We build handling and processing cells, and the customer supplies the tool and the raised steel stand. We need a three-axis gantry linear module that bolts onto that stand and carries the tool over the work below.

1. Volume: 60 a year.
2. Usable travel: at least 1,250 mm along the stand, 1,200 mm across it and 240 mm vertically.
3. Payload: 20 kg. Tools fit four M6 screws on a 100 mm square and two 6 mm dowels 100 mm apart. Protect this face until a tool is fitted.
4. Speed: 0.5 m/s horizontally and 0.4 m/s vertically, with 5 m/s² horizontal acceleration.
5. Repeatability: return to a taught horizontal point within 0.2 mm, from either direction, with the same load.
6. Stand: two level beams, 1,840 mm between centres, each drilled for M8 in two lines 96 mm apart.
7. Room: 2,450 mm along the stand, 2,350 mm across it, 800 mm above the stand's top and 300 mm below.
8. Mass: 150 kg at most, without tool and control cabinet.
9. Environment: dry dust and small chips fall on everything. Guides and drives must stay covered over the whole travel, yet be reachable for greasing without taking an axis apart.
10. Safety: if power fails, the vertical axis holds its load. If the drives die at the speeds above, no axis may end metal on metal.
11. Services: our 230 V cabinet stands beside the cell and connects by plugs at the fixed end. The tool needs 24 V at 2 A and four signals.
12. Making: we have sawing, milling, turning, sheet-metal work, welding and assembly. Outside firms supply castings, extrusions, mouldings, gears, coatings, electrical parts and standard machine elements.

# The design

**Two beams 1,840 mm apart**

The stand fixes the layout: one linear base on each beam, a cross beam between them, and a vertical slide hanging in front of the cross beam. I call the directions X along the stand, Y across it and Z upright.

I estimate 93 kg moving in X and 47 kg in Y, payload included. Each motor's rotor feels like another 12 kg. The worst case for X is the slide at one end of the beam. That base then carries about 0.89 × 47 + 23 = 65 kg, or 77 kg with its rotor. At 5 m/s² it needs 385 N. Y needs (47 + 12) × 5 = 295 N.

One driven base and one idle base would save a motor. But the driven carriage's blocks are 260 mm apart, so 0.1 mm of give there becomes 0.7 mm at the far base, well over the 0.2 mm allowed. Both bases are therefore driven, and the controller keeps them in step.

For the long axes I compare ball screws with racks. A 16 mm screw about 1.6 m between bearings whirls near 950 rpm, and with a 10 mm lead it would have to turn at 3,000 rpm. A 32 mm screw with a 20 mm lead would run, but 1.7 m of it weighs 10.7 kg. A 20 × 20 rack of 1,508 mm weighs at most 4.7 kg, and its gearbox 1.7 kg. With three long drives and a 150 kg limit, I take the rack.

A 400 W servo gives 1.27 N m at 3,000 rpm. Through a 10:1 right-angle gearbox and a 20-tooth, module 2 pinion, that is 1.27 × 10 × 0.95 / 0.020 = 600 N and 628 mm/s. The gearbox carries 12 N m against 40 rated, and 36 N m at peak against 72. Tooth load on its shaft is 600 / cos 20° = 640 N against 1,500 N lasting. The gearbox stands on a steel plate that a jack screw pushes into mesh before it is clamped.

**Bodies, carriages and the right angle**

Bases, beam and slide body are long constant sections with seats, troughs and slots, so they are extruded in 6063-T6. Only the seats and holes are machined, plus the slide's trough and belt notch. The rack's teeth face sideways over a trough, so dirt drops away from the mesh. Carriages, feet and most brackets are milled from 6061-T6 plate, which needs no tooling at 60 gantries a year. Trays are laser-cut and bent from 5052-H32.

Size 15 rails stand 90 mm apart on bases and beam. If all 47 kg hung at the tool face, 195 mm ahead of the beam's middle, the moment would be 90 N m. That puts 500 N on each block, plus 115 N of weight, against 11 kN.

The beam section's second moment is about 0.97 × 10⁶ mm⁴ by hand. As a simple 1,840 mm span under 460 N, it sags roughly 0.9 mm with the steel rails not counted. A taught point repeats with the same load, so I accept this; a user who changes tools must teach the height again.

A 10 mm foot joins each beam end to its carriage. The left foot is dowelled to both and sets the right angle. The right foot has slots with 1 mm of play each way and finds the real span. If one X motor stalls while the other pushes 600 N, each foot sees 600 × 1.84 / 2 = 552 N m. At 1.8 kN of friction a screw, the carriage joint holds about 1,100 N m and the beam joint 700 N m.

**A slide with its motor to one side**

A 16 × 10 ball screw drives Z. At 0.88 efficiency, 1.27 N m gives 2π × 1.27 × 0.88 / 0.010 = 700 N, against 245 N of carriage and payload. At 3,000 rpm it runs at 500 mm/s.

A motor in line with the screw would be simpler, but the slide's drag chain starts over the screw. Moving the chain clear of a 60 mm motor would push it about 46 mm outward and take that from Y. So the motor stands beside the screw and drives it through a 15 mm wide 1:1 toothed belt. Its mount shifts 1.5 mm each way to set 120 N a span.

The pulley hangs 51.5 mm below the lower bearing's middle, and the two bearings are only 19 mm apart. The lower one therefore carries 240 × (51.5 + 19) / 19 = 890 N. That is the price of a short mount.

The motor's spring brake holds 1.3 N m. The load asks 245 × 0.010 / 2π = 0.39 N m.

**Covers that fold away**

Pleated bellows close all four modules on both sides of their carriages. On a base, 64 folds close to 101 mm, and 193 mm is left when the buffer is touched. The stop block and wiring board need that room too. The length is then 1,400 travel + 50 overrun + 340 carriage + 2 × 193 = 2,176 mm, or 2,200 with end plates. Two side screws free a bellows from its carriage, and it slides back for greasing.

**Stopping**

Limit switches trip 25 mm before the X and Y buffers. At 0.5 m/s, with 8 ms to react, the heavier X side stops at rated thrust in 4 + 16 = 20 mm. With dead drives it brings 77 × 0.5² / 2 = 9.6 J to a polyurethane buffer rated for 15 J; Y brings 7.4 J. Z has a pair of buffers at each end, because its bellows has only 8 mm left to close after first contact.

**Leads**

The left base chain carries twelve leads: the left X motor's and everything for beam, slide and tool. The right chain carries only the right X motor's two. The tightest moving bend for its cable is in the beam chain, where a 6.5 mm cable runs at 49 mm radius, or 7.5 diameters. Sockets for the cabinet sit at the fixed end of both base chains, and each base's switch lead ends in its own plug.

**Building it**

Rails, racks and switches go onto the bodies first, then blocks and carriages, then stops, bellows and end plates. The bases are bolted to the stand and the beam is lowered onto the left carriage's dowels. The left foot is tightened first, the right one after a run from end to end. Each rack drive drops in as one unit. The slide is built on the bench and bolted to an upright on the saddle. The base chains follow the feet; the beam and slide chains, the cables and the front cover come last.

**Check against the brief**

- Volume: met in method; extrusion dies are the only large tooling.
- Travel: met, 1,400 × 1,350 × 270 mm between limit switches.
- Payload and tool face: met for 20 kg at the face, with 615 N on a beam block against 11 kN and 245 N of weight against 700 N of thrust, and for the given pattern; a stainless cover guards the face. The buyer still has to say how far the tool's centre of mass stands off it.
- Speed and acceleration: met by calculation, 628 and 500 mm/s, with 600 N available where 385 N is needed. Bellows drag is to be measured.
- Repeatability: to be tested. Gearbox play of 8 arcmin is 0.05 mm at the pinion, and 0.08 mm of tooth play makes 0.13 mm.
- Stand: met, with M8 nuts in slots 96 mm apart; the end plates close these slots, so the nuts go in first.
- Room: met, about 2,225 × 2,100 mm with leads, 685 mm above the stand and 248 mm below.
- Mass: to be tested. My first estimate was 125 kg, but adding up the pieces gives about 135 kg. I state the higher figure, and the first one is to be weighed.
- Dust and greasing: covered over the whole travel; sealing to be tested. Greasing is met: two screws free each bellows, and no axis comes apart.
- Power failure: missed. The motor's brake has 3.3 times the load's torque, but acts through coupling and belt. If either fails, the load drops, so nobody may stand under it. The ball screw therefore needs a brake of its own before release, which the model below doesn't have. Its place has to be worked out first, because the drag chain starts over the screw's upper end and the junction board sits at the lower one. So do its lead, its torque above the load's 0.39 N m, and what trips it if the belt tears with the power on, which the motor's encoder can't see.
- Dead-drive stops: X and Y met by calculation at 0.5 m/s. Z is to be tested: I expect 7 mm of buffer stroke at most, of the 8 mm available.
- Services: met as drawn, with two sockets and two M12 plugs at the fixed end, and at the tool an M12 plug rated 4 A for the 2 A, plus four signal cores.

Four tight places remain. With Y's buffers fully pressed, the slide clears the left base and the right tray by 1 mm or less. The right foot's play can use that up, so Y's stop blocks and limit switches must move inward before release; Y has 150 mm of travel to spare. At the full 628 mm/s, the heavier X buffer takes 77 × 0.628² / 2 = 15.2 J, just over its rating, so the controller must hold X to 500 mm/s. At peak thrust, one stalled X motor could slip the feet, so the controller must trip at 1 mm of difference. Whether that comes before the beam joint's 700 N m has to be worked out from the frame's stiffness. Peak thrust can also load a gearbox shaft above its lasting 1,500 N for a moment, with 1,800 / cos 20° = 1,916 N. Its maker must confirm that load, or the drives' peak must come down.

design.py (build123d, millimetres) builds the pieces and their assembly, and ends with product, the parts list, where each made piece names the folder of its shop programs. Its other words: bodies: what moves as one, the first standing still; joins: how the copies of a body hold; joints: a tree, each at 0 in the pose drawn; stops: copies that meet at the end of a range; loops: pins that close a linkage; couples: gears, screws, belts and cables; cables: drawn only; order: each copy with the way it comes from, and how far; show: about six seconds of the product at work; stands: false if it is held, hung or bolted down; mounted: what a wall, door or bench holds; slings: cloth or cord fast to two bodies; yearly: how many are made in a year; spec: the ratings, loads, sizes and flows of such a product; drives: what moves each axis; tools: tool points with their payload; tolerances: datums, sizes and fits that matter, by piece. Part 1 of 4:

FILE: design.py
"""Three-axis gantry with bellows: two rack-driven bases (X), a rack-driven beam (Y) and a ball-screw slide (Z)."""

import math
from collections import defaultdict
from functools import cache
from typing import NamedTuple

from build123d import *


# Every module has x across it, y along its travel from its middle, and z up from its underside.
BASE_LEVEL = 248  # underside of the bases on the user's frame
BASE_SPACING, BASE_MIDDLE = 1840, 720
SLIDE_X, SLIDE_MIDDLE = -35, 293


class Guide(NamedTuple):
    rail_w: float
    rail_h: float
    screw: float
    sink: float
    block_w: float
    block_l: float
    steel_l: float
    height: float
    holes: tuple


GUIDE = Guide(15, 15, 4, 5.3, 34, 61.4, 39.4, 28, (26, 26))  # HGH15CA: 11 kN a block, of which the work asks under 1


class Module(NamedTuple):
    width: float
    length: float  # between the end plates
    height: float
    end_plate: float
    carriage: float
    travel: float  # between the limit switches
    overrun: float  # from a limit switch to its buffer
    pose: float  # the carriage's middle
    folds: int
    rail_x: float
    seat: float  # height of the rail seats
    rail: float
    block_span: float
    drive_y: float  # pinion or nut from the carriage's middle
    flag_y: float
    switch: tuple  # x and z of the switches' seat
    board: tuple  # middle of the junction board's seat
    lead: float = 0  # height of the switch lead's hole in the end plates
    bias: float = 0  # middle of the travel; the beam's keeps the slide clear of the left base and the right tray


BASE = Module(width=150, length=2176, height=80, end_plate=12, carriage=340, travel=1400, overrun=25, pose=-650, folds=64, rail_x=45,
              seat=36, rail=1800, block_span=260, drive_y=54, flag_y=-20, switch=(-30, 22), board=(-14, -980, 22), lead=25)
BEAM = Module(width=150, length=1984, height=90, end_plate=8, carriage=300, travel=1350, overrun=25, pose=20, folds=64, rail_x=45,
              seat=46, rail=1720, block_span=220, drive_y=-40, flag_y=40, switch=(-30, 32), board=(-14, -945, 32), lead=58, bias=5)
SLIDE = Module(width=160, length=570, height=100, end_plate=8, carriage=210, travel=270, overrun=10, pose=145, folds=15, rail_x=48,
               seat=54, rail=510, block_span=140, drive_y=0, flag_y=0, switch=(-34.5, 40), board=(0, -238, 15))

# Extruded bodies
SKIRT = 26  # height of the bellows' and carriages' sides
LIP_W, LIP_GAP = 4, 1
LAND_W, LAND_T = 12, 3  # each lip turns in to a land, which closes the bellows' side folds from below
SLOT_X, RAIL_PITCH = 48, 60
WALL, PAD, FLOOR, SHOULDER, VOID_R = 3, 10, 5, 3, 1.5
TROUGH = (-37.5, 10)  # catches what falls from the rack
PORT_IN, PORT_Z = 9, 8
FRAME_SLOT = (8.2, 3, 14, 10)  # mouth, lip, width and depth of a size 8 T-slot
SIDE_SLOT, SIDE_SLOT_Z = (5.2, 1.8, 8.6, 6.6), 19
BEAM_HOLE_D, BEAM_HOLE_Z, BEAM_HOLES = 12, 33, (-895, 825)
SLIDE_FLOOR, SLIDE_TROUGH, SLIDE_LEDGE = 15, 30.03, 40  # the trough's milled walls locate the screw supports
BELT_NOTCH = (-28, 56, 50, 32)  # from x, to x, length and depth
CORNER_R, LEAD_IN = 6.5, 0.5

# Carriages, stops and bellows
CARRIAGE_T, RIB_H, RIB_X = 16, 10, (-25, 3)
FOOT_L, FOOT_T, FOOT_NOTCH, FOOT_ROW, FOOT_PITCH = 200, 10, 100, 88, 40
FOOT_BOLT_PITCH, FOOT_DOWELS, BEAM_DOWELS, SPAN_PLAY = 55, 120, 130, 1
STOP, STOP_RELIEF, STOP_SCREWS = (104, 24, 26), (9, 37, 10), 12  # the relief bridges the rack's seat
STRIKER, STRIKER_SCREWS = (25, 30, 22), 14
BUFFER_D, BUFFER_L, BUFFER_STROKE, BUFFER_STUD = 25, 35, 11, (6, 8)
BUFFER_X, BUFFER_Z, SLIDE_BUFFER_Z = sum(RIB_X) / 2, 12, 18  # over the rail seats
SLIDE_BUFFER_SPAN = 30  # a pair at each end stops the tool carriage before its bellows closes
FOLD_W, CLOTH_T, STIFFENER_T = 14, 0.25, 0.5  # a fold closes to four layers of cloth and its stiffener, 1.5 in all
HOOK_W, HOOK_TOE, HOOK_PLAY, HOOK_EVERY = 5, 3, 0.5, 4  # every fourth stiffener rides on the lands and hooks under them
FRAME_T, FRAME_SCREW_IN, FRAME_SCREW_DOWN = 3, 8, 10
YOKE_T, EAR, EAR_SCREW = 1.5, (11, 12), (6, 6)  # an ear's length and height; its screw from the carriage's end and the bellows' lower edge
BELLOWS_SEAM = 39  # the fold at which the rear bellows' two lengths are joined
DOWEL_D, DOWEL_L = 6, 20
DOWEL_PLAY, DOWEL_SLOT_BAND = 1, 0.03  # a dowel's room each way along its slot, and plus or minus on the slot's width
DOWEL_SLOT_W = DOWEL_D + DOWEL_SLOT_BAND  # never tighter than the reamed hole beside it

# Rack drives
GEAR_MODULE, PINION_TEETH, PRESSURE_ANGLE, BACKLASH = 2, 20, 20, 0.08
PITCH_R = GEAR_MODULE * PINION_TEETH / 2
PINION_X, PINION_W, PINION_L, PINION_HUB = -13, 22, 30, 28
RACK_SIZE, RACK_TEETH, RACK_SCREWS, RACK_HOLE_IN, RACK_HOLE_PITCH = 20, 240, 12, 7.5, 125
RACK_RISE, RACK_SHOULDER_W = 6, 2  # its seat stands over the rails', so the pinion runs near its bearing and 11 over the switches
RACK_L = RACK_TEETH * GEAR_MODULE * math.pi
RACK_BACK = PINION_X + PITCH_R - GEAR_MODULE + RACK_SIZE
OUTPUT_D, OUTPUT_L, OUTPUT_SHOULDER, KEY_W, KEY_L, KEYWAY_TO = 16, 37, 22, 5, 25, 10.3  # 60 frame output with DIN 6885 key
END_WASHER = (22, 5.5, 3)
MESH_PLATE, MESH_SLOTS, MESH_PLAY = (66, 96, 8), (44, 81), 2
MESH_POCKET = (MESH_PLATE[0] + 2 * MESH_PLAY, MESH_PLATE[1] + 0.2)  # the plate lies flush in it
MESH_FLOOR = CARRIAGE_T - MESH_PLATE[2]
JACK_Z, JACK_L, JACK_THREAD = 11, 40, 12  # the jack screw and its lock nut are worked from the carriage's edge
GEARBOX, GEARBOX_H, INPUT_STAGE, INPUT_Z, SEAL_D, CAP_D = 65, 80, 45, 40.5, 52, 25
MOTOR, PILOT_D, BOLT_CIRCLE, MOTOR_SHAFT, MOTOR_SHAFT_L = 60, 50, 70, 14, 30  # 60 frame servo flange
FLANGE_T, STATOR_L, ENCODER_L, BRAKE_L = 8, 70, 35, 68
BOLT_SQUARE = BOLT_CIRCLE * math.cos(math.radians(45))
PLUG_H, PLUG_L, PLUG_AT, PLUG_EXIT, PLUG_DEPTH, PLUG_GRIP = 18, 24, 18, 12, 5, 0.03

# Slide
UPRIGHT, UPRIGHT_DROP = (166, 104, 15), 24
UPRIGHT_BOLTS, UPRIGHT_ROWS, EDGE_BOLTS, EDGE_DOWELS = 104, (18, 68), (-55, -18, 18, 55), (0, 37)
GUSSET_T, GUSSET_TOE, GUSSET_KNEE, TOE_SCREWS = 12, (79, 133, 16), 110, (91, 123)
TOP_DEPTH, TOP_T = 160, 12
COVER_T, COVER_SCREWS, COVER_SCREW_Z, COVER_REBATE = 2, (-70, 70), 15, 14
COVER_RELIEF, COVER_PLAY = 1.5, 0.3  # chamfer and play for the cover's bends
TOOL_W = SLIDE.width - 2 * COVER_T - COVER_PLAY
TOOL_T = 23  # the tool face stands 5 proud of bellows and end plates
TOOL_SQUARE = 100  # four M6 and two dowel holes; the plain cover only guards them until a tool is fitted
SCREW_Z, SCREW_D, SCREW_LEAD, JOURNAL_D, SCREW_END_D = 40, 16, 10, 12, 10  # SFU1610
NUT_D, NUT_L, NUT_FLANGE, NUT_FLATS, NUT_FLANGE_T, NUT_CIRCLE = 28, 57, 48, 40, 10, 38  # DIN 69051 nut
NUT_HOUSING, NUT_HOUSING_SCREWS = (48, 40, 62), (36, 24)
LOCKNUT = (19, 24, 8)  # flats, corners and height
FIXED_Y, FIXED_L, STEADY_Y, STEADY_L, SUPPORT_SCREWS, COLLAR = 192, 25, -212, 20, (46, 13), 5  # BK12 and BF12
PULLEY_Y, PULLEY_L, PULLEY_D, PULLEY_TEETH, PULLEY_FLANGE = 241, 21, 30.7, 20, (35, 2)  # HTD 5M
PULLEY_KEY, KEYSEAT_DEPTH, PULLEY_KEYWAY_TO = (3, 16), 1.8, 6.4  # DIN 6885
PULLEY_WASHER, PULLEY_NIP = (PULLEY_FLANGE[0], 4.5, 2), 0.5  # each shaft ends short of its pulley, which the end screw clamps to the shoulder
BELT_CENTRES, BELT_ANGLE, BELT_W, BELT_T = 85, 35, 15, 1.7  # 270-5M-15
TOWER_X = BELT_CENTRES * math.sin(math.radians(BELT_ANGLE))
TOWER_Y = BELT_CENTRES * math.cos(math.radians(BELT_ANGLE)) - SCREW_Z
MOUNT_H = 84
MOUNT_FLOOR, MOUNT_SCREWS, BELT_PLAY, SHAFT_WAY = 34, (26, 42), 1.5, 25  # the mount shifts in slots to tension the belt
BEARING_D, BEARING_W, SPACER_L, SHAFT_COLLAR, SHAFT_TOP = 37, 12, 7, 17, 52  # 6301 bearings
COUPLING_D, COUPLING_L, COUPLING_Z = 32, 34, 37
LEAD_X, GROMMET_D = -8, 8
CABLE_WAY, GROMMET_BORE, GROMMET_SQUEEZE = 16, 9, 0.5
GUARD_H, GUARD_STEP, GUARD_SCREWS, LEADS_DOWN, SWITCH_LEAD_X = 68, 18, (40, 6), 14, 26
GUARD_Y = SLIDE.length / 2 - 1 - GUARD_H
LEAD_CLAMP, LEAD_CLAMP_AT, BELT_CLIP_Y = (34, 30, 18), (13, -12), 232  # clamp and clip keep the tool and switch leads off belt and pulley

# Switches
SWITCH, SWITCH_SCREW, SENSING_GAP, HOME_IN = (8, 26, 8), 11, 1, 55
FLAG_T, FLAG_L, FLAG_SCREWS = 1, 40, (-16, 16)  # it covers a limit switch through overrun and buffer stroke
FLAG_DROP = BASE.seat + GUIDE.height - BASE.switch[1] - SWITCH[2] - SENSING_GAP
BOARD, BOARD_HOLES, BOARD_LIFT = (40, 44, 1.6), ((-15, -17), (15, 3)), 5
BOARD_INLETS, BOARD_OUTLET, BOARD_SOCKET_H = ((-12, 16), (0, 16), (12, 16)), (6, -16), 6

# Cables, clips and earth points
POWER_D, ENCODER_D, BRAKE_D, SIGNAL_D, SWITCH_LEAD_D, EARTH_D = 6.5, 6, 5, 4, 2.4, 2.8
CORE_D, LEAD_PLUG = 1.2, (14, 42)
CLIP_REACH, CLIP_W, CLIP_T, LEAD_ASIDE, BASE_CLIP_Y, SIDE_CLIP = 6.5, 8, 0.8, 5.5, -1070, (-1060, 7)
MOTOR_CLAMP, MOTOR_CLAMP_AT = (44, 18, 12), (-5, 19)
TRAY_CLAMP_L, TRAY_CLAMP_SCREWS, TRAY_CLAMPS = 14, 42, (-340, 0, 340)
LUG_T, LUG_L, LUG_BARREL, TOOTHED_WASHER = 0.8, 16, 4, (8, 4.3, 0.5)
TRAY_EARTH, BEAM_EARTHS, SADDLE_EARTH = (-430, 31), ((-968, 8), (10, 8)), (-55, 55)


class Plug(NamedTuple):
    """A motor's connector. No plug goes on another's socket."""
    piece: str
    x: float
    width: float
    socket: tuple  # its two widths and its length
    cable: float


ENCODER_PLUG = Plug("Encoder plug", -13, 15, (12, 10, 9), ENCODER_D)
POWER_PLUG = Plug("Motor plug", 3, 14, (10, 8, 14), POWER_D)
BRAKE_PLUG = Plug("Brake plug", 16, 9, (6, 4, 18), BRAKE_D)
PLUGS, BRAKED_PLUGS = (ENCODER_PLUG, POWER_PLUG), (ENCODER_PLUG, POWER_PLUG, BRAKE_PLUG)


class Chain(NamedTuple):
    pitch: float
    height: float
    width: float
    radius: float
    links: int
    end: float  # length of an end link
    lead: float  # how far the towed pivot stands ahead of the fixed one
    wall: float  # of an end link
    floor: float  # of an end link
    lanes: tuple  # each cable's place across and up, and its diameter
    screw_rows: tuple = (0,)  # in the sides of an end link


def side_by_side(pitch, high, *sizes, middle=0):
    return tuple((middle + (i - (len(sizes) - 1) / 2) * pitch, high, d) for i, d in enumerate(sizes))


# To the saddle go Z motor and encoder and Y motor and encoder on the outside of the bend, and the brake, the slide's switches and two tool leads on the inside.
# Before them in the left chain: the beam's switches, earth, X encoder and motor. No cable bends tighter than the 7.5 diameters that it is made for.
OUTER_CABLES, INNER_CABLES = (POWER_D, ENCODER_D, POWER_D, ENCODER_D), (BRAKE_D, SIGNAL_D, SIGNAL_D, SIGNAL_D)
LANE, OUTER_LAYER, INNER_LAYER = 8, -4, 3.5  # the shelves between the layers are left undrawn
LEFT_CHAIN = Chain(42, 35, 80, 58, 50, 50, 402, 8, 8, (*side_by_side(LANE, OUTER_LAYER, SIGNAL_D, EARTH_D, ENCODER_D, POWER_D, *OUTER_CABLES),
                                                       *side_by_side(LANE, INNER_LAYER, *INNER_CABLES, middle=2 * LANE)))
RIGHT_CHAIN = Chain(35, 28, 42, 50, 59, 44, 526, 8, 8, side_by_side(10, 0, ENCODER_D, POWER_D))
BEAM_CHAIN = Chain(40, 32, 55, 45, 22, 46, 20, 6, 8, (*side_by_side(LANE, OUTER_LAYER, *OUTER_CABLES),
                                                      *side_by_side(LANE, INNER_LAYER, *INNER_CABLES, middle=LANE / 2), (-2 * LANE, INNER_LAYER, EARTH_D)))
SLIDE_CHAIN = Chain(42, 36, 55, 54, 16, 70, -102, 9, 9, ((0, -2.3, SIGNAL_D), (0, 2.3, SIGNAL_D)), (-11, 11))
COMB_L = 5  # strain relief in each end link
CHEEK, CHAIN_GAP, CROSSBAR, END_SCREWS = 6, 0.2, (15, 3.5), (8, 22)
SOCKET_Y, SOCKET_L = -315, 24
BEAM_CHAIN_AT, SLIDE_CHAIN_AT = (107, 189.5), (2, -44.5)  # fixed ends, on the beam and on the top plate

# Trays and brackets
SHEET_T, TRAY_Z, TRAY_BACK, TRAY_LIP, TRAY_ROOM, TRAY_FRONT = 2, 4, 33, 12, 5, -325
TRAY_L, TRAY_SCREW_PITCH = 1000, 200  # two trays end to end on each base
TRAY_MIDDLES = [TRAY_FRONT - BASE_MIDDLE + (i + 0.5) * TRAY_L for i in range(2)]
BEAM_TRAY, BEAM_TRAY_AT, BEAM_TRAY_SCREWS = (74, 770, 15), (65, 158), (64, 450)
ARM_W, ARM_T, ARM_FRONT, ARM_CRANK, ARM_EARTH = 25, 8, -60, (90, 110), 65  # the arm steps down by its own thickness
TOW_T, TOW_SCREWS, JACK_WAY = 8, ((72, 96), (122, 138)), 15  # on the base carriage's side, for the left and the right chain
RISER, BRACKET_SCREWS = (40, 72), (48, 64)
ANCHOR, BRACKET_T = (24, 52, 30), 3
SLIDE_BRACKET_W, SLIDE_BRACKET_SCREWS, SLIDE_BRACKET_Z = 40, (56, 80), 4

UP, DOWN, RIGHT, LEFT, BACK, FRONT = (0, 0, 1), (0, 0, -1), (1, 0, 0), (-1, 0, 0), (0, 1, 0), (0, -1, 0)
BOTH = (-1, 1)
STANDING = (Align.CENTER, Align.CENTER, Align.MIN)
THREAD_PITCH = {3: 0.5, 4: 0.7, 5: 0.8, 6: 1, 8: 1.25}
TAP_DRILL = {3: 2.5, 4: 3.3, 5: 4.2, 6: 5, 8: 6.8}
CLEARANCE = {3: 3.4, 4: 4.5, 5: 5.5, 6: 6.6, 8: 9}
COUNTERBORE = {4: 7.5, 5: 9.5, 6: 11, 8: 14}
CAP_HEAD = {3: (5.5, 2.5), 4: (7, 3), 5: (8.5, 4), 6: (10, 5), 8: (13, 6)}
BUTTON_HEAD = {4: (7.6, 2.2, 2.5), 5: (9.5, 2.75, 3)}


# ---------------------------------------------------------------- features

class Holes(NamedTuple):
    """Like holes in one face: tapped, reamed or drilled, the last with a counterbore if sink is given."""
    kind: str
    d: float
    side: tuple
    points: list
    depth: float
    through: bool = True
    sink: float = 0
    sink_d: float = 0
    slot: tuple = ()  # middle of the dowel slot that goes with a reamed hole

    @property
    def pilot_depth(self):
        return self.depth if self.through or self.kind == "drill" else self.depth + (3 * THREAD_PITCH[self.d] if self.kind == "tap" else 1)

    @property
    def pilot_d(self):
        return TAP_DRILL[self.d] if self.kind == "tap" else round(self.d - 0.2, 1)


def tapped(size, side, points, depth, through=False):
    return Holes("tap", size, side, points, depth, through)


def dowelled(side, points, depth, through=False):
    return Holes("ream", DOWEL_D, side, points, depth, through)


def hole_and_slot(side, points, depth, through=False):
    """Takes two dowels that stand in another piece: a reamed hole places it, and a slot that points at the hole squares it."""
    return Holes("ream", DOWEL_D, side, points[:1], depth, through, slot=points[1])


def plain(d, side, points, depth, through=True):
    return Holes("drill", d, side, points, depth, through)


def clear(size, side, points, depth):
    return plain(CLEARANCE[size], side, points, depth)


def sunk(size, side, points, depth, sink=None):
    return Holes("drill", CLEARANCE[size], side, points, depth, True, sink or size + 0.5, COUNTERBORE[size])


def drill(*groups):
    for g in groups:
        with Locations(*[Plane(p, z_dir=g.side).location for p in g.points]):
            if g.sink:
                CounterBoreHole(g.d / 2, g.sink_d / 2, g.sink, g.depth)
            else:
                Hole(g.d / 2, g.depth)
            if g.kind != "drill" and not g.through:
                Hole(g.pilot_d / 2, g.pilot_depth)
        if g.slot:
            with BuildSketch(Plane(g.slot, x_dir=Vector(g.slot) - Vector(g.points[0]), z_dir=g.side)) as slot:
                SlotCenterToCenter(2 * DOWEL_PLAY, DOWEL_SLOT_W)
            extrude(slot.sketch, -g.depth, mode=Mode.SUBTRACT)


def grid(dx, dy, z, x=0, y=0):
    """The corners of a rectangle about x, y; two points if one side is 0."""
    return sorted({(x + i * dx / 2, y + j * dy / 2, z) for i in BOTH for j in BOTH})


def row(count, pitch, middle=0):
    return [middle + (i - (count - 1) / 2) * pitch for i in range(count)]


def slab(x0, x1, y0, y1, z0, z1, mode=Mode.ADD):
    with Locations(((x0 + x1) / 2, (y0 + y1) / 2, (z0 + z1) / 2)):
        Box(abs(x1 - x0), abs(y1 - y0), abs(z1 - z0), mode=mode)


def boss(d, z0, z1, mode=Mode.ADD):
    with Locations((0, 0, (z0 + z1) / 2)):
        Cylinder(d / 2, abs(z1 - z0), mode=mode)


def area(points, mode=Mode.ADD):
    turn = sum(a[0] * b[1] - a[1] * b[0] for a, b in zip(points, [*points[1:], points[0]]))
    Polygon(*(points if turn > 0 else points[::-1]), align=None, mode=mode)


def window(x0, x1, y0, y1, radius=0, mode=Mode.SUBTRACT):
    with Locations(((x0 + x1) / 2, (y0 + y1) / 2)):
        if radius:
            RectangleRounded(abs(x1 - x0), abs(y1 - y0), radius, mode=mode)
        else:
            Rectangle(abs(x1 - x0), abs(y1 - y0), mode=mode)


def symmetric(half):
    return [*half, *[(-x, y) for x, y in reversed(half)]]


def corner(sketch, point):
    return sketch.vertices().sort_by_distance((*point, 0))[0]


def rims(part, d, *levels):
    return [e for e in part.edges().filter_by(GeomType.CIRCLE) if abs(e.radius - d / 2) < 1e-4 and any(abs(e.arc_center.Z - z) < 1e-4 for z in levels)]


def run_along_y(section, length, mode=Mode.ADD):
    extrude(Plane.XZ.offset(-length / 2) * section, length, dir=FRONT, mode=mode)


class Folded(NamedTuple):
    """A sheet piece: its middle line in x and z, with square bends of one thickness' radius, its length along y, and its holes."""
    line: list
    t: float
    length: float
    holes: dict


def folded_section(sheet):
    line = [Vector(*p) for p in sheet.line]
    ways = [(b - a).normalized() for a, b in zip(line, line[1:])]
    lefts = [Vector(-w.Y, w.X) * sheet.t / 2 for w in ways]
    shifts = [lefts[0], *[a + b for a, b in zip(lefts, lefts[1:])], lefts[-1]]
    sides = {s: [tuple(p + shift * s)[:2] for p, shift in zip(line, shifts)] for s in BOTH}
    with BuildSketch() as section:
        area(sides[-1] + sides[1][::-1])
        for i, (a, b) in enumerate(zip(ways, ways[1:]), 1):
            inside = 1 if a.cross(b).Z > 0 else -1
            fillet(corner(section, sides[inside][i]), sheet.t)
            fillet(corner(section, sides[-inside][i]), 2 * sheet.t)
    return section.sketch


def fold(sheet):
    with BuildPart() as p:
        run_along_y(folded_section(sheet), sheet.length)
        drill(*sheet.holes.values())
    return p.part


# ---------------------------------------------------------------- extruded bodies

def travel_range(m):
    """From buffer to buffer."""
    return [m.bias + s * (m.travel / 2 + m.overrun) - m.pose for s in BOTH]


def rail_row(m):
    return row(int((m.rail - 30) // RAIL_PITCH) + 1, RAIL_PITCH)


def stop_y(m, end):
    return m.bias + end * ((m.travel + m.carriage + STOP[1]) / 2 + m.overrun + BUFFER_STROKE)


def buffer_row(m):
    return row(2, SLIDE_BUFFER_SPAN) if m is SLIDE else [BUFFER_X]


def switch_row(m):
    """Lower limit, home and upper limit. The slide homes at its top."""
    low, high = (m.bias + m.flag_y + s * (m.travel + FLAG_L) / 2 for s in BOTH)
    return [low, high - HOME_IN if m is SLIDE else low + HOME_IN, high]


def lead_x(m):
    """The switches' leads pass beside the switches, one above the other."""
    return m.switch[0] + LEAD_ASIDE


def clip_holes(m, x, ys):
    return tapped(3, UP, [(x, y, m.switch[1]) for y in ys], 6 if m is SLIDE else FLOOR, m is not SLIDE)


def ports(m):
    return [(s * (m.width / 2 - PORT_IN), z) for s in BOTH for z in (PORT_Z, m.seat - 4)]


def frame_screws(m):
    return [(s * (m.width / 2 - FRAME_SCREW_IN), m.height - FRAME_SCREW_DOWN) for s in BOTH]


def seats(m):
    """From x, to x, height and the sides that have a shoulder: master rail, second rail, rack."""
    inner, outer = (m.rail_x + s * GUIDE.rail_w / 2 for s in BOTH)
    if m is SLIDE:
        return [(-outer, -SLIDE_LEDGE, m.seat, (1, 0)), (SLIDE_LEDGE, outer + 1, m.seat, (0, 1))]
    return [(-outer, TROUGH[0], m.seat, (1, 0)), (inner - 1, outer + 1, m.seat, (1, 1)), (TROUGH[1], RACK_BACK, m.seat + RACK_RISE, (0, 1))]


def body_section(m, stock=0):
    """The extrusion; stock is what the die leaves on the seats."""
    half, lip, floor = m.width / 2, m.height - SKIRT - LIP_GAP, m.switch[1]
    with BuildSketch() as section:
        window(-half, half, 0, lip, 0.8, Mode.ADD)
        window(LIP_W - half, half - LIP_W, m.seat + SHOULDER, lip - LAND_T, VOID_R)
        window(LAND_W - half, half - LAND_W, m.seat + SHOULDER, m.height)
        if m is not SLIDE:
            window(TROUGH[1], RACK_BACK + RACK_SHOULDER_W, m.seat, m.seat + RACK_RISE + SHOULDER, mode=Mode.ADD)
        for x0, x1, level, (left, right) in seats(m):
            window(x0 + stock * left, x1 - stock * right, level + stock, lip)
        if m is SLIDE:
            window(-SLIDE_TROUGH, SLIDE_TROUGH, SLIDE_FLOOR + stock, lip)
            window(-SLIDE_LEDGE, SLIDE_LEDGE, floor, lip)
            inner, step, port, bolt = SLIDE_TROUGH + WALL, SLIDE_LEDGE + WALL, half - PORT_IN - 5, UPRIGHT_BOLTS / 2
            cell = [(inner, WALL), (bolt - 8, WALL), (bolt - 8, SLIDE_FLOOR), (half - WALL, SLIDE_FLOOR), (half - WALL, m.seat - PAD),
                    (port, m.seat - PAD), (port, m.seat - WALL), (m.rail_x + 7, m.seat - WALL), (m.rail_x + 7, m.seat - PAD),
                    (step, m.seat - PAD), (step, floor - PAD), (inner, floor - PAD)]
            for s in BOTH:
                area([(s * x, z) for x, z in cell], Mode.SUBTRACT)
            fillet([v for w in section.face().inner_wires() for v in w.vertices()], VOID_R)
        else:
            mouth, under, wide, deep = FRAME_SLOT
            window(*TROUGH, floor, lip + 2, VOID_R)
            window(TROUGH[0], TROUGH[1] - WALL, WALL, floor - FLOOR, VOID_R)
            window(TROUGH[1] + WALL, -TROUGH[0], WALL, m.seat - PAD, VOID_R)
            window(TROUGH[1] + WALL, RACK_BACK - WALL, WALL, m.seat + RACK_RISE - PAD, VOID_R)
            for s in BOTH:
                outer = half - WALL - (SIDE_SLOT[3] if m is BASE else 0)
                window(s * (WALL - TROUGH[0]), s * outer, deep + WALL, m.seat - PAD, VOID_R)
                window(s * SLOT_X - mouth / 2, s * SLOT_X + mouth / 2, 0, deep)
                window(s * SLOT_X - wide / 2, s * SLOT_X + wide / 2, under, deep, 0.5)
        if m is BASE:
            mouth, under, wide, deep = SIDE_SLOT
            for s in BOTH:
                window(s * half, s * (half - deep), SIDE_SLOT_Z - mouth / 2, SIDE_SLOT_Z + mouth / 2)
                window(s * (half - under), s * (half - deep), SIDE_SLOT_Z - wide / 2, SIDE_SLOT_Z + wide / 2, 0.4)
    return section.sketch


def body_holes(m):
    x, y, z = m.board
    holes = {
        "rails": tapped(GUIDE.screw, UP, [(s * m.rail_x, m.bias + at, m.seat) for s in BOTH for at in rail_row(m)[::-s]], PAD, True),
        "switches": tapped(3, UP, [(m.switch[0], at - SWITCH_SCREW, m.switch[1]) for at in switch_row(m)], FLOOR, m is not SLIDE),
        "board": tapped(3, UP, [(x + dx, y + dy, z) for dx, dy in BOARD_HOLES], 7 if m is SLIDE else FLOOR, m is not SLIDE),
        "lead clips": clip_holes(m, lead_x(m) - CLIP_REACH, row(3, 80, -40) if m is SLIDE else row(5, 280)),
        "near end": tapped(5, FRONT, [(px, -m.length / 2, pz) for px, pz in ports(m)], 12),
        "far end": tapped(5, BACK, [(px, m.length / 2, pz) for px, pz in ports(m)], 12)}
    if m is SLIDE:
        low, high = (SADDLE_TOP + h - SLIDE_MIDDLE for h in UPRIGHT_ROWS)
        supports = grid(*SUPPORT_SCREWS, SLIDE_FLOOR, y=FIXED_Y + FIXED_L / 2) + grid(SUPPORT_SCREWS[0], 0, SLIDE_FLOOR, y=STEADY_Y + STEADY_L / 2)
        holes["supports"] = tapped(6, UP, supports, 10.5)
        holes["guard"] = tapped(4, DOWN, grid(GUARD_SCREWS[0], 0, 0, y=GUARD_Y + GUARD_SCREWS[1]), 7.2)
        holes["upright"] = tapped(8, DOWN, grid(UPRIGHT_BOLTS, high - low, 0, y=(low + high) / 2), SLIDE_FLOOR, True)
        holes["dowels"] = hole_and_slot(DOWN, grid(UPRIGHT_BOLTS, 0, 0, y=(low + high) / 2), 11)
        holes["cable clips"] = clip_holes(m, CLIP_REACH - lead_x(m), [*row(3, 140), BELT_CLIP_Y])
    else:
        x, y, z = RACK_BACK - RACK_HOLE_IN, m.bias + m.drive_y, m.seat + RACK_RISE
        holes["rack"] = tapped(6, UP, [(x, at, z) for at in row(RACK_SCREWS, RACK_HOLE_PITCH, y)], PAD, True)
        holes["rack pin"] = plain(DOWEL_D, UP, [(x, y, z)], PAD)
        holes["stops"] = tapped(5, UP, [at for end in BOTH for at in grid(2 * m.rail_x, STOP_SCREWS, m.seat, y=stop_y(m, end))], PAD, True)
        earths = BEAM_EARTHS if m is BEAM else [(middle + TRAY_EARTH[0], TRAY_EARTH[1]) for middle in TRAY_MIDDLES]
        holes["earth"] = tapped(4, LEFT, [(-m.width / 2, *at) for at in earths], 9)
    if m is BASE:
        holes["cable clips"] = clip_holes(m, LEAD_X - CLIP_REACH, [BASE_CLIP_Y])
        holes["side clip"] = tapped(3, RIGHT, [(m.width / 2, *SIDE_CLIP)], 7)
    if m is BEAM:
        holes["face"] = plain(BEAM_HOLE_D, RIGHT, [(m.width / 2, at, BEAM_HOLE_Z) for at in BEAM_HOLES], 18, False)
        holes["feet"] = dowelled(DOWN, grid(BEAM_DOWELS, BASE_SPACING, 0), FRAME_SLOT[3] + WALL, True)
        holes["arms"] = tapped(4, DOWN, [(-ARM_EARTH, at, 0) for at in ARM_ROW], FRAME_SLOT[3] + WALL, True)
    return holes


BEAM_LEVEL = BASE_LEVEL + BASE.height + FOOT_T
SADDLE_TOP = BEAM_LEVEL + BEAM.height
SLIDE_TOP = SLIDE_MIDDLE + SLIDE.length / 2
GUSSET_H, GUSSET_TOP = SLIDE_TOP - SADDLE_TOP - 1, TOP_DEPTH - SLIDE.height - UPRIGHT[2]
GUSSET_SPAN = SLIDE.width - GUSSET_T
BEAM_TRAY_LEVEL, BEAM_TRAY_ROW = BEAM_LEVEL - ARM_T, row(2, BEAM_TRAY[1], BEAM_TRAY_AT[0])
ARM_ROW = [x for middle in BEAM_TRAY_ROW for x in row(2, BEAM_TRAY_SCREWS[1], middle)]


def make_base_body():
    with BuildPart() as p:
        run_along_y(body_section(BASE), BASE.length)
        drill(*body_holes(BASE).values())
    return p.part


def make_beam_body():
    with BuildPart() as p:
        run_along_y(body_section(BEAM), BEAM.length)
        drill(*body_holes(BEAM).values())
        face = body_holes(BEAM)["face"]
        with Locations(*[Plane(at, z_dir=LEFT).offset(face.depth).location for at in face.points]):  # the drill's point
            Cone(face.d / 2, 0, 0.3 * face.d, align=STANDING, mode=Mode.SUBTRACT)
    return p.part


def make_slide_body():
    x0, x1, length, depth = BELT_NOTCH
    with BuildPart() as p:
        run_along_y(body_section(SLIDE), SLIDE.length)
        with BuildSketch():  # way for the belt and the leads
            window(x0, x1, SLIDE.length / 2 - length, SLIDE.length / 2 + length, CORNER_R, Mode.ADD)
        extrude(amount=depth, mode=Mode.SUBTRACT)
        drill(*body_holes(SLIDE).values())
    return p.part


# ---------------------------------------------------------------- plates and carriages

def end_plate_holes(m):
    t = m.end_plate
    holes = {"body": sunk(5, UP, [(x, z, t) for x, z in ports(m)], t), "bellows": sunk(4, UP, [(x, z, t) for x, z in frame_screws(m)], t, 5)}
    if m is SLIDE:
        holes["buffer"] = tapped(BUFFER_STUD[0], UP, [(x, m.seat + SLIDE_BUFFER_Z, t) for x in buffer_row(m)], t, True)
    else:  # at the far end this hole lets the bellows breathe
        holes["lead"] = plain(GROMMET_D, UP, [(LEAD_X, m.lead, t)], t)
    return holes


def end_plate(m):
    with BuildPart() as p:
        with BuildSketch():
            Rectangle(m.width, m.height, align=(Align.CENTER, Align.MIN))
        extrude(amount=m.end_plate)
        drill(*end_plate_holes(m).values())
    return p.part


def make_base_end_plate():
    return end_plate(BASE)


def make_beam_end_plate():
    return end_plate(BEAM)


def make_bottom_plate():
    return end_plate(SLIDE)


ANCHOR_X = SLIDE_CHAIN_AT[0] - SLIDE_CHAIN.height / 2
TOP_PLATE_HOLES = {
    "body": sunk(5, UP, [(x, -z, TOP_T) for x, z in ports(SLIDE)], TOP_T),
    "shaft": plain(SHAFT_WAY, UP, [(TOWER_X, TOWER_Y, TOP_T)], TOP_T),
    "leads": plain(CABLE_WAY, UP, [(*SLIDE_CHAIN_AT, TOP_T)], TOP_T),
    "lead clamp": sunk(4, UP, [(*LEAD_CLAMP_AT, TOP_T)], TOP_T),
    "anchor": tapped(4, UP, grid(0, 28, TOP_T, ANCHOR_X - ANCHOR[0] + 8, SLIDE_CHAIN_AT[1]), TOP_T, True),
    "buffer": tapped(BUFFER_STUD[0], UP, [(x, -SLIDE.seat - SLIDE_BUFFER_Z, TOP_T) for x in buffer_row(SLIDE)], TOP_T, True),
    "bellows": sunk(4, UP, [(x, -z, TOP_T) for x, z in frame_screws(SLIDE)], TOP_T, 5)}
MOUNT_SLOTS = clear(5, DOWN, grid(*MOUNT_SCREWS, 0, TOWER_X, TOWER_Y), TOP_T)


def make_top_plate():
    with BuildPart() as p:
        with BuildSketch():
            with Locations((0, TOP_DEPTH / 2 - SLIDE.height)):
                Rectangle(SLIDE.width, TOP_DEPTH)
            with Locations(*MOUNT_SLOTS.points):
                SlotCenterToCenter(2 * BELT_PLAY, MOUNT_SLOTS.d, 90 - BELT_ANGLE, mode=Mode.SUBTRACT)
        extrude(amount=TOP_T)
        drill(*TOP_PLATE_HOLES.values())
    return p.part


BRACKET_X = BEAM_CHAIN_AT[0] + BEAM_CHAIN.lead - BEAM_CHAIN.end + sum(END_SCREWS) / 2


def carriage_t(m):
    return TOOL_T if m is SLIDE else CARRIAGE_T


def striker_row(m):
    """On the rack modules the buffers reach in under the carriage."""
    return row(2, m.carriage - STRIKER[1] - (0 if m is SLIDE else 2 * (BUFFER_L - BUFFER_STROKE)))


def striker_seat(m):
    return 0 if m is SLIDE else -RIB_H


def ear_holes(m, s, ends=BOTH):
    z = m.height - SKIRT + EAR_SCREW[1] - m.seat - GUIDE.height
    return tapped(4, (s, 0, 0), [(s * m.width / 2, end * (m.carriage / 2 - EAR_SCREW[0]), z) for end in ends], 7.6)


def carriage_holes(m):
    """A carriage has z = 0 on its blocks."""
    t = carriage_t(m)
    blocks = [p for x, y, _ in grid(2 * m.rail_x, m.block_span, t) for p in grid(*GUIDE.holes, t, x, y)]
    holes = {
        "blocks": sunk(GUIDE.screw, UP, blocks, t, t - CARRIAGE_T + GUIDE.screw + 0.5),
        "flag": tapped(3, DOWN, grid(0, FLAG_SCREWS[1], 0, m.switch[0] + FLAG_SCREWS[0], m.flag_y), 8),
        "strikers": tapped(6, DOWN, [at for y in striker_row(m) for x in buffer_row(m) for at in grid(0, STRIKER_SCREWS, striker_seat(m), x, y)], 14),
        "left ears": ear_holes(m, -1),
        "right ears": ear_holes(m, 1)}
    if m is not SLIDE:
        thread_from = PINION_X - MESH_POCKET[0] / 2 - JACK_THREAD
        holes["mesh plate"] = tapped(5, UP, grid(*MESH_SLOTS, MESH_FLOOR, PINION_X, m.drive_y), MESH_FLOOR, True)
        holes["jack way"] = plain(CLEARANCE[5], LEFT, [(-m.width / 2, m.drive_y, JACK_Z)], m.width / 2 + thread_from, False)
        holes["jack"] = tapped(5, LEFT, [(thread_from, m.drive_y, JACK_Z)], JACK_THREAD, True)
    if m is BASE:
        holes["foot"] = tapped(6, UP, [(x, y + FOOT_Y, t) for x, y, _ in FOOT_SLOTS.points], 14)
        holes["dowels"] = dowelled(UP, grid(FOOT_DOWELS, 0, t, y=FOOT_Y), 12)
        holes["towing"] = tapped(5, LEFT, [(-m.width / 2, y, t / 2) for pair in TOW_SCREWS for y in pair], 9.5)
    if m is BEAM:
        y, edge = SLIDE_X - m.pose, m.width / 2
        holes["upright"] = tapped(8, RIGHT, [(edge, y + at, t / 2) for at in EDGE_BOLTS], 15.5)
        holes["dowels"] = dowelled(RIGHT, [(edge, y + at, t / 2) for at in EDGE_DOWELS], 12)
        holes["gussets"] = tapped(6, UP, [at for x in TOE_SCREWS for at in grid(0, GUSSET_SPAN, t, edge - x, y)], 10.5)
        holes["towing"] = tapped(5, UP, [(-at, BRACKET_X - m.pose, t) for at in BRACKET_SCREWS], 10)
        holes["earth"] = tapped(4, UP, [(*SADDLE_EARTH, t)], 8.5)
    if m is SLIDE:
        holes["nut housing"] = sunk(5, UP, grid(*NUT_HOUSING_SCREWS, t), t)
        holes["tool"] = tapped(6, UP, grid(TOOL_SQUARE, TOOL_SQUARE, t), 15)
        holes["tool dowels"] = dowelled(UP, grid(0, TOOL_SQUARE, t), 12)
        holes["towing"] = tapped(4, RIGHT, [(m.width / 2, y, SLIDE_BRACKET_Z) for y in SLIDE_BRACKET_SCREWS], 8.5)
        for s, side in zip(BOTH, (LEFT, RIGHT)):
            holes[f"cover {s}"] = tapped(4, side, [(s * TOOL_W / 2, y, COVER_SCREW_Z) for y in COVER_SCREWS], 7.6)
    return holes


def channels(m):
    """Where the blocks and the rack pass under a carriage: from x, to x. The first wall is the shoulder for the master rail's blocks."""
    shoulder, skirt = -m.rail_x - GUIDE.block_w / 2, m.width / 2 - LAND_W
    return [(shoulder, skirt)] if m is SLIDE else [(shoulder, RIB_X[0]), (RIB_X[1], skirt)]


def rib_end(m):
    return striker_row(m)[1] + STRIKER[1] / 2


def carriage(m):
    with BuildPart() as p:
        with BuildSketch(Plane.XY.offset(m.height - SKIRT - m.seat - GUIDE.height)):
            Rectangle(m.width, m.carriage)
        extrude(amount=m.seat + GUIDE.height + carriage_t(m) - m.height + SKIRT)
        for x0, x1 in channels(m):
            slab(x0, x1, -m.carriage, m.carriage, -RIB_H, 0, Mode.SUBTRACT)
        if m is SLIDE:
            for s in BOTH:
                slab(s * TOOL_W / 2, s * m.width, -m.carriage, m.carriage, TOOL_T - COVER_REBATE, TOOL_T, Mode.SUBTRACT)
            chamfer(p.edges().filter_by(Axis.Y).group_by(Axis.Z)[-1], COVER_RELIEF)
        else:
            for end in BOTH:
                slab(*RIB_X, end * rib_end(m), end * m.carriage, -RIB_H, 0, Mode.SUBTRACT)
            with BuildSketch(Plane((PINION_X, m.drive_y, MESH_FLOOR))):
                RectangleRounded(*MESH_POCKET, CORNER_R)
            extrude(amount=MESH_PLATE[2], mode=Mode.SUBTRACT)
            with Locations((PINION_X, m.drive_y)):  # the pinion drops through here
                Hole(PILOT_D / 2)
        drill(*carriage_holes(m).values())
    return p.part


def make_base_carriage():
    return carriage(BASE)


def make_saddle():
    return carriage(BEAM)


def make_tool_carriage():
    return carriage(SLIDE)


FOOT_Y = (FOOT_L - BASE.carriage) / 2
# Two dowels and six screws make each foot one with the beam. The left foot is dowelled to its carriage too, which sets the right angle;
# the right one finds the span in its slots. These screws stay open from above. A foot holds 1100 N m by friction alone; one stalled motor asks 550.
FOOT_SLOTS = sunk(6, UP, [(x, -FOOT_ROW, FOOT_T) for x in row(4, FOOT_PITCH)] + grid(3 * FOOT_PITCH, 0, FOOT_T, y=FOOT_ROW), FOOT_T)
FOOT_HOLES = {
    "dowels": hole_and_slot(UP, grid(FOOT_DOWELS, 0, FOOT_T), FOOT_T, True),
    "beam dowels": hole_and_slot(UP, grid(0, BEAM_DOWELS, FOOT_T)[::-1], FOOT_T, True),  # the slot lies away from the notch
    "beam": sunk(6, DOWN, [(x, s * SLOT_X, 0) for x in row(3, FOOT_BOLT_PITCH) for s in BOTH], FOOT_T, 7)}


def foot_outline():
    with BuildSketch() as outline:
        Rectangle(BASE.width, FOOT_L)
        window(-FOOT_NOTCH / 2, FOOT_NOTCH / 2, BEAM.width / 2 - 3, FOOT_L, CORNER_R)  # room for the mesh plate
    return outline.sketch


def make_beam_foot():
    with BuildPart() as p:
        extrude(foot_outline(), FOOT_T)
        for width, depth in ((FOOT_SLOTS.sink_d, FOOT_SLOTS.sink), (FOOT_SLOTS.d, FOOT_T)):
            with BuildSketch(Plane.XY.offset(FOOT_T)):
                with Locations(*[at[:2] for at in FOOT_SLOTS.points]):
                    SlotCenterToCenter(2 * SPAN_PLAY, width)
            extrude(amount=-depth, mode=Mode.SUBTRACT)
        drill(*FOOT_HOLES.values())
    return p.part


STOP_HOLES = {"body": sunk(5, UP, grid(2 * BASE.rail_x, STOP_SCREWS, STOP[2]), STOP[2], 16),
              "buffer": tapped(BUFFER_STUD[0], FRONT, [(BUFFER_X, -STOP[1] / 2, BUFFER_Z)], STOP[1], True)}


def make_stop_block():
    x0, x1, high = STOP_RELIEF
    with BuildPart() as p:
        Box(*STOP, align=STANDING)
        slab(x0, x1, -STOP[1], STOP[1], 0, high, Mode.SUBTRACT)
        drill(*STOP_HOLES.values())
    return p.part


STRIKER_HOLES = {"carriage": sunk(6, UP, grid(0, STRIKER_SCREWS, STRIKER[2]), STRIKER[2], 9)}


def make_striker():
    with BuildPart() as p:
        Box(*STRIKER, align=STANDING)
        drill(*STRIKER_HOLES.values())
    return p.part


UPRIGHT_HOLES = {
    "saddle": sunk(8, UP, [(x, -CARRIAGE_T / 2, UPRIGHT[2]) for x in EDGE_BOLTS], UPRIGHT[2]),
    "gussets": sunk(6, UP, [(s * GUSSET_SPAN / 2, y, UPRIGHT[2]) for s in BOTH for y in UPRIGHT_ROWS], UPRIGHT[2]),
    "slide": clear(8, DOWN, [(s * UPRIGHT_BOLTS / 2, y, 0) for s in BOTH for y in UPRIGHT_ROWS], UPRIGHT[2]),
    "saddle dowels": hole_and_slot(UP, [(x, -CARRIAGE_T / 2, UPRIGHT[2]) for x in EDGE_DOWELS], UPRIGHT[2], True),
    "slide dowels": dowelled(UP, grid(UPRIGHT_BOLTS, 0, UPRIGHT[2], y=sum(UPRIGHT_ROWS) / 2), 11)}


def make_upright():
    """y = 0 is the saddle's top, z = 0 its front edge."""
    with BuildPart() as p:
        with Locations((0, UPRIGHT[1] / 2 - UPRIGHT_DROP)):
            Box(*UPRIGHT, align=STANDING)
        drill(*UPRIGHT_HOLES.values())
    return p.part


GUSSET_HOLES = {
    "saddle": clear(6, BACK, [(x, GUSSET_TOE[2], GUSSET_T / 2) for x in TOE_SCREWS], GUSSET_TOE[2]),
    "upright": tapped(6, LEFT, [(0, y, GUSSET_T / 2) for y in UPRIGHT_ROWS], 14)}


def gusset_outline():
    heel, toe, high = GUSSET_TOE
    nose, chin = 4 - UPRIGHT[2], UPRIGHT[1] - UPRIGHT_DROP + CORNER_R + 0.5  # reaches over the upright to keep fingers from the belt
    with BuildSketch() as outline:
        area([(0, 0), (toe, 0), (toe, high), (heel, high), (GUSSET_TOP, GUSSET_KNEE), (GUSSET_TOP, GUSSET_H), (nose, GUSSET_H), (nose, chin), (0, chin)])
        fillet([corner(outline, at) for at in ((heel, high), (GUSSET_TOP, GUSSET_KNEE), (0, chin))], CORNER_R)
    return outline.sketch


def make_gusset():
    with BuildPart() as p:
        extrude(gusset_outline(), GUSSET_T)
        drill(*GUSSET_HOLES.values())
    return p.part


def nut_bolts():
    return [(NUT_CIRCLE / 2 * math.cos(math.radians(a)), NUT_CIRCLE / 2 * math.sin(math.radians(a))) for a in (-45, 0, 45, 135, 180, 225)]


NUT_HOUSING_HOLES = {
    "nut": tapped(5, UP, [(x, y, NUT_HOUSING[1]) for x, y in nut_bolts()], 12),
    "carriage": tapped(5, BACK, [(x, NUT_HOUSING[2] - NUT_FLATS / 2, z + NUT_HOUSING[1] / 2) for x, z, _ in grid(*NUT_HOUSING_SCREWS, 0)], 14)}


def make_nut_housing():
    """The screw runs along z, the carriage lies on +y."""
    width, length, height = NUT_HOUSING
    with BuildPart() as p:
        with Locations((0, (height - NUT_FLATS) / 2)):
            Box(width, height, length, align=STANDING)
        Hole(NUT_D / 2)
        chamfer(rims(p, NUT_D, length), LEAD_IN)
        drill(*NUT_HOUSING_HOLES.values())
    return p.part


BEARING_STACK = 2 * BEARING_W + SPACER_L
BEARING_BORE_L = BEARING_STACK + 0.1
MOUNT_HOLES = {
    "motor": tapped(5, UP, grid(BOLT_SQUARE, BOLT_SQUARE, MOUNT_H), 10),
    "top plate": tapped(5, DOWN, grid(*MOUNT_SCREWS, 0), 9),
    "cable clamp": tapped(4, BACK, [(MOTOR_CLAMP_AT[0], MOTOR / 2, MOTOR_CLAMP_AT[1])], 7),
    "coupling key": plain(10, BACK, [(0, MOTOR / 2, COUPLING_Z + z) for z in (6, COUPLING_L - 6)], 7)}


def make_motor_mount():
    with BuildPart() as p:
        with BuildSketch():
            RectangleRounded(MOTOR, MOTOR, 3)
        extrude(amount=MOUNT_H)
        boss(PILOT_D, MOUNT_FLOOR, MOUNT_H, Mode.SUBTRACT)
        boss(BEARING_D, 0, BEARING_BORE_L, Mode.SUBTRACT)
        Hole(SHAFT_WAY / 2)
        chamfer(rims(p, PILOT_D, MOUNT_H) + rims(p, BEARING_D, 0), LEAD_IN)
        drill(*MOUNT_HOLES.values())
    return p.part


SHAFT_DROP = SLIDE.length / 2 + TOP_T - PULLEY_Y
PULLEY_SEAT_D, BEARING_SEAT_D, CLIP_GROOVE = SCREW_END_D - 0.02, JOURNAL_D + 0.01, (10, 1.3)  # m5 seat, DIN 6799 10 groove


def keyseat(at, width, length):
    with BuildSketch(at) as seat:
        SlotOverall(length, width)
    extrude(seat.sketch, width, dir=at.z_dir, mode=Mode.SUBTRACT)

def pulley_key_at(z):
    """The floor of the keyseat, for a pulley that stands on z."""
    return Plane((SCREW_END_D / 2 - KEYSEAT_DEPTH, 0, z + PULLEY_L / 2), x_dir=UP, z_dir=RIGHT)


SHAFT_THREAD = tapped(4, DOWN, [(0, 0, PULLEY_NIP - SHAFT_DROP)], 9)


def make_pulley_shaft():
    """z = 0 is the shoulder under the lower bearing."""
    with BuildPart() as p:
        boss(PULLEY_SEAT_D, PULLEY_NIP - SHAFT_DROP, 0)
        boss(SHAFT_COLLAR, PULLEY_L - SHAFT_DROP, 0)
        boss(BEARING_SEAT_D, 0, SHAFT_TOP)
        chamfer(rims(p, PULLEY_SEAT_D, PULLEY_NIP - SHAFT_DROP) + rims(p, BEARING_SEAT_D, SHAFT_TOP), LEAD_IN)
        with BuildSketch(Plane.XZ):
            window(CLIP_GROOVE[0] / 2, SHAFT_COLLAR, BEARING_STACK, BEARING_STACK + CLIP_GROOVE[1], mode=Mode.ADD)
        revolve(mode=Mode.SUBTRACT)
        keyseat(pulley_key_at(-SHAFT_DROP), *PULLEY_KEY)
        drill(SHAFT_THREAD)
    return p.part


def ring(outside, bore, length):
    with BuildPart() as p:
        Cylinder(outside / 2, length, align=STANDING)
        Hole(bore / 2)
    return p.part


SPACER_BORE = JOURNAL_D + 0.2


def make_bearing_spacer():
    """Lies between the inner rings: the upper one is pressed home on it."""
    return ring(SHAFT_COLLAR, SPACER_BORE, SPACER_L)


def make_pulley_washer():
    """Under the plain pulley it is also the belt's lower flange."""
    return ring(*PULLEY_WASHER)


# ---------------------------------------------------------------- rack drive

MESH_HOLES = {"gearbox": sunk(5, DOWN, grid(BOLT_SQUARE, BOLT_SQUARE, 0), MESH_PLATE[2])}


def make_mesh_plate():
    with BuildPart() as p:
        with BuildSketch():
            RectangleRounded(*MESH_PLATE[:2], CORNER_R + 0.5)
            Circle(PILOT_D / 2, mode=Mode.SUBTRACT)
            with GridLocations(*MESH_SLOTS, 2, 2):
                SlotCenterToCenter(2 * MESH_PLAY, CLEARANCE[5], mode=Mode.SUBTRACT)
        extrude(amount=MESH_PLATE[2])
        chamfer(rims(p, PILOT_D, MESH_PLATE[2]), LEAD_IN)
        drill(*MESH_HOLES.values())
    return p.part


def pinion_outline():
    angle = math.radians(PRESSURE_ANGLE)
    base, root, tip = PITCH_R * math.cos(angle), PITCH_R - 1.25 * GEAR_MODULE, PITCH_R + GEAR_MODULE
    at_base = (math.pi * GEAR_MODULE / 2 - BACKLASH) / (2 * PITCH_R) + math.tan(angle) - angle
    radii = [base + (tip - base) * (i / 5) ** 1.5 for i in range(6)]
    flank = [(r, at_base - math.tan(math.acos(base / r)) + math.acos(base / r)) for r in radii]
    gap = math.pi / PINION_TEETH
    foot = (root + 0.45 * GEAR_MODULE, at_base + 0.002)
    with BuildSketch() as outline:
        with BuildLine():
            for tooth in range(PINION_TEETH):
                def at(r, a):
                    return r * math.cos(2 * gap * tooth + a), r * math.sin(2 * gap * tooth + a)
                Spline(*[at(r, -a) for r, a in [foot, *flank]])
                ThreePointArc(at(tip, -flank[-1][1]), at(tip, 0), at(*flank[-1]))
                Spline(*[at(r, a) for r, a in [foot, *flank]])
                ThreePointArc(at(*foot), at(root, gap), at(foot[0], 2 * gap - foot[1]))
        make_face()
    return outline.sketch


def make_pinion():
    with BuildPart() as p:
        extrude(pinion_outline(), PINION_W, dir=UP)
        boss(PINION_HUB, PINION_W, PINION_L)
        Hole(OUTPUT_D / 2)
        chamfer(rims(p, OUTPUT_D, PINION_L) + rims(p, PINION_HUB, PINION_L), LEAD_IN)
        slab(0, KEYWAY_TO, -KEY_W / 2, KEY_W / 2, 0, PINION_L, Mode.SUBTRACT)
    return p.part


def make_end_washer():
    return ring(*END_WASHER)


RACK_HOLES = {
    "body": sunk(6, UP, [(-RACK_HOLE_IN, y, RACK_SIZE) for y in row(RACK_SCREWS, RACK_HOLE_PITCH)], RACK_SIZE),
    "pin": plain(DOWEL_D, UP, [(-RACK_HOLE_IN, 0, RACK_SIZE)], RACK_SIZE)}  # the shoulder lines the rack up, and one spring pin places it


def make_rack():
    """x = 0 is its back; both ends lie in the middle of a gap."""
    pitch, slope = math.pi * GEAR_MODULE, math.tan(math.radians(PRESSURE_ANGLE))
    tip, root = pitch / 4 - GEAR_MODULE * slope, pitch / 4 + 1.25 * GEAR_MODULE * slope
    floor = 2.25 * GEAR_MODULE - RACK_SIZE
    teeth = [p for y in row(RACK_TEETH, pitch) for p in ((floor, y - root), (-RACK_SIZE, y - tip), (-RACK_SIZE, y + tip), (floor, y + root))]
    with BuildPart() as p:
        with BuildSketch():
            area([(0, -RACK_L / 2), (floor, -RACK_L / 2), *teeth, (floor, RACK_L / 2), (0, RACK_L / 2)])
        extrude(amount=RACK_SIZE)
        drill(*RACK_HOLES.values())
    return p.part


INPUT_FACE = Plane((GEARBOX / 2 + INPUT_STAGE, 0, INPUT_Z), x_dir=FRONT, z_dir=RIGHT).location
GEARBOX_HOLES = {
    "plate": tapped(5, DOWN, grid(BOLT_SQUARE, BOLT_SQUARE, 0), 11),
    "motor": tapped(5, RIGHT, [tuple((INPUT_FACE * Pos(*at)).position) for at in grid(BOLT_SQUARE, BOLT_SQUARE, 0)], 10)}


def make_gearbox_housing():
    with BuildPart() as p:
        with BuildSketch():
            RectangleRounded(GEARBOX, GEARBOX, 5)
        extrude(amount=GEARBOX_H)
        boss(PILOT_D - 0.02, 0, -7)
        with BuildSketch(Plane(INPUT_FACE)):
            RectangleRounded(MOTOR, MOTOR, 3)
        extrude(amount=-15)
        with Locations(INPUT_FACE):
            boss(MOTOR - 2, -15, -INPUT_STAGE)
            for d, depth in ((PILOT_D, 4), (34, 34), (12, 70)):
                boss(d, 0, -depth, Mode.SUBTRACT)
            boss(16.5, -56, -70, Mode.SUBTRACT)
        Hole(OUTPUT_SHOULDER / 2)
        boss(44, 12, 24, Mode.SUBTRACT)
        boss(SEAL_D, GEARBOX_H - 8, GEARBOX_H, Mode.SUBTRACT)
        drill(*GEARBOX_HOLES.values())
    return p.part


PINION_TOP = RACK_RISE + PINION_L - (PINION_W - RACK_SIZE) / 2 - GUIDE.height - CARRIAGE_T
KEY_AT = Plane((OUTPUT_D / 2 - 3, 0, (PINION_TOP - OUTPUT_L) / 2), x_dir=UP, z_dir=RIGHT)
OUTPUT_THREAD = tapped(5, DOWN, [(0, 0, -OUTPUT_L)], 12)


def make_gearbox_output():
    with BuildPart() as p:
        boss(OUTPUT_SHOULDER - 0.06, PINION_TOP, GEARBOX_H - 10)
        boss(43, 12.03, 23.97)
        boss(OUTPUT_D - 0.02, PINION_TOP, -OUTPUT_L)
        keyseat(KEY_AT, KEY_W, KEY_L)
        drill(OUTPUT_THREAD)
    return p.part


def make_gearbox_input():
    with BuildPart() as p:
        boss(30, -5, -33.97)
        boss(11.94, -5, -60)
        boss(16, -56.03, -66)
        boss(MOTOR_SHAFT, 0, -MOTOR_SHAFT_L - 1, Mode.SUBTRACT)
        slab(0, 9.3, -KEY_W / 2, KEY_W / 2, 0, -MOTOR_SHAFT_L, Mode.SUBTRACT)
    return p.part


def make_gearbox_seal():
    rim, lip = SEAL_D / 2 + 0.2, CAP_D / 2 - 0.35
    with BuildPart() as p:
        with BuildSketch(Plane.XZ):
            area([(rim, 0), (rim, 7), (lip, 7), (lip, 1), (lip + 2, 1), (lip + 2, 5), (rim - 1.5, 5), (rim - 1.5, 0)])
        revolve()
    return p.part


def make_gearbox_cap():
    with BuildPart() as p:
        boss(CAP_D, 0, 8)
    return p.part


def make_key(width, length):
    with BuildPart() as p:
        with BuildSketch():
            SlotOverall(length, width)
        extrude(amount=width)
    return p.part


MOTOR_HOLES = clear(5, UP, grid(BOLT_SQUARE, BOLT_SQUARE, FLANGE_T), FLANGE_T)


def motor_section():
    with BuildSketch() as section:
        Rectangle(MOTOR, MOTOR)
        with GridLocations(MOTOR, MOTOR, 2, 2):
            RectangleRounded(21, 21, 5, mode=Mode.SUBTRACT)
    return section.sketch


def make_motor_stator():
    """z = 0 is the flange's face; the shaft points to -z."""
    with BuildPart() as p:
        with BuildSketch():
            RectangleRounded(MOTOR, MOTOR, 3)
        extrude(amount=FLANGE_T)
        extrude(motor_section(), STATOR_L)
        boss(PILOT_D - 0.02, 0, -3)
        boss(32, 12, STATOR_L - 10, Mode.SUBTRACT)
        Hole(15.06 / 2)
        drill(MOTOR_HOLES)
    return p.part


def make_motor_rotor():
    with BuildPart() as p:
        boss(MOTOR_SHAFT, -MOTOR_SHAFT_L, 0)
        boss(15, -3, STATOR_L + 20)
        boss(31, 12.03, STATOR_L - 10.03)
        slab(0, 9, -KEY_W / 2, KEY_W / 2, -MOTOR_SHAFT_L + 2, -8)
    return p.part


def keyed_section(plug, grip=0):
    wide, narrow, length = plug.socket
    with BuildSketch() as section:
        area(symmetric([(wide / 2 + grip, -length / 2), (narrow / 2 + grip, length / 2)]))
    return section.sketch


def motor_cap(length, plugs, plug_way):
    with BuildPart() as p:
        extrude(motor_section(), length)
        chamfer(p.edges().group_by(Axis.Z)[-1], 1.5)
        boss(16, 0, 21, Mode.SUBTRACT)
        for plug in plugs:
            seat = Plane((plug.x, MOTOR / 2, PLUG_AT), x_dir=plug_way, z_dir=FRONT)
            extrude(seat * keyed_section(plug, PLUG_GRIP), PLUG_DEPTH, dir=BACK)
    return p.part


def make_motor_encoder():
    return motor_cap(ENCODER_L, PLUGS, RIGHT)


def make_motor_brake():
    return motor_cap(BRAKE_L, BRAKED_PLUGS, LEFT)


def make_motor_plug(plug):
    with BuildPart() as p:
        Box(plug.width, PLUG_H, PLUG_L, align=(Align.CENTER, Align.MIN, Align.CENTER))
        fillet(p.edges().filter_by(Axis.Y), 2)
        extrude(Plane.XZ * keyed_section(plug), PLUG_DEPTH, dir=BACK, mode=Mode.SUBTRACT)
    return p.part


# ---------------------------------------------------------------- guides and ball screw

def rail_section(g, play=0):
    half, h = g.rail_w / 2 + play, g.rail_h
    with BuildSketch() as section:
        area(symmetric([(half, 0), (half, 0.22 * h), (half - 2.5, 0.38 * h), (half - 2.5, 0.55 * h), (half, 0.7 * h), (half, h - 1.5), (half - 1.5, h + play)]))
    return section.sketch


def rail_holes(m):
    return sunk(GUIDE.screw, UP, [(0, y, GUIDE.rail_h) for y in rail_row(m)], GUIDE.rail_h, GUIDE.sink)


def make_rail(m):
    with BuildPart() as p:
        run_along_y(rail_section(GUIDE), m.rail)
        drill(rail_holes(m))
    return p.part


def block_holes(g):
    return tapped(g.screw, UP, grid(*g.holes, g.height), g.screw + 1)


def make_ball_block(g):
    with BuildPart() as p:
        slab(-g.block_w / 2, g.block_w / 2, -g.steel_l / 2, g.steel_l / 2, 4.5, g.height)
        slab(0.5 - g.block_w / 2, g.block_w / 2 - 0.5, -g.block_l / 2, g.block_l / 2, 4.5, g.height - 1)  # end caps and wipers
        with Locations(Plane((0, g.block_l / 2, g.height - 6), z_dir=BACK)):  # grease nipple
            boss(7, 0, 4)
            boss(5, 0, 9)
        run_along_y(rail_section(g, 0.03), g.block_l, Mode.SUBTRACT)
        drill(block_holes(g))
    return p.part


LOCKNUT_Y = FIXED_Y + FIXED_L + COLLAR
STEADY_RING = 8  # width of the 6000 bearing in the BF12
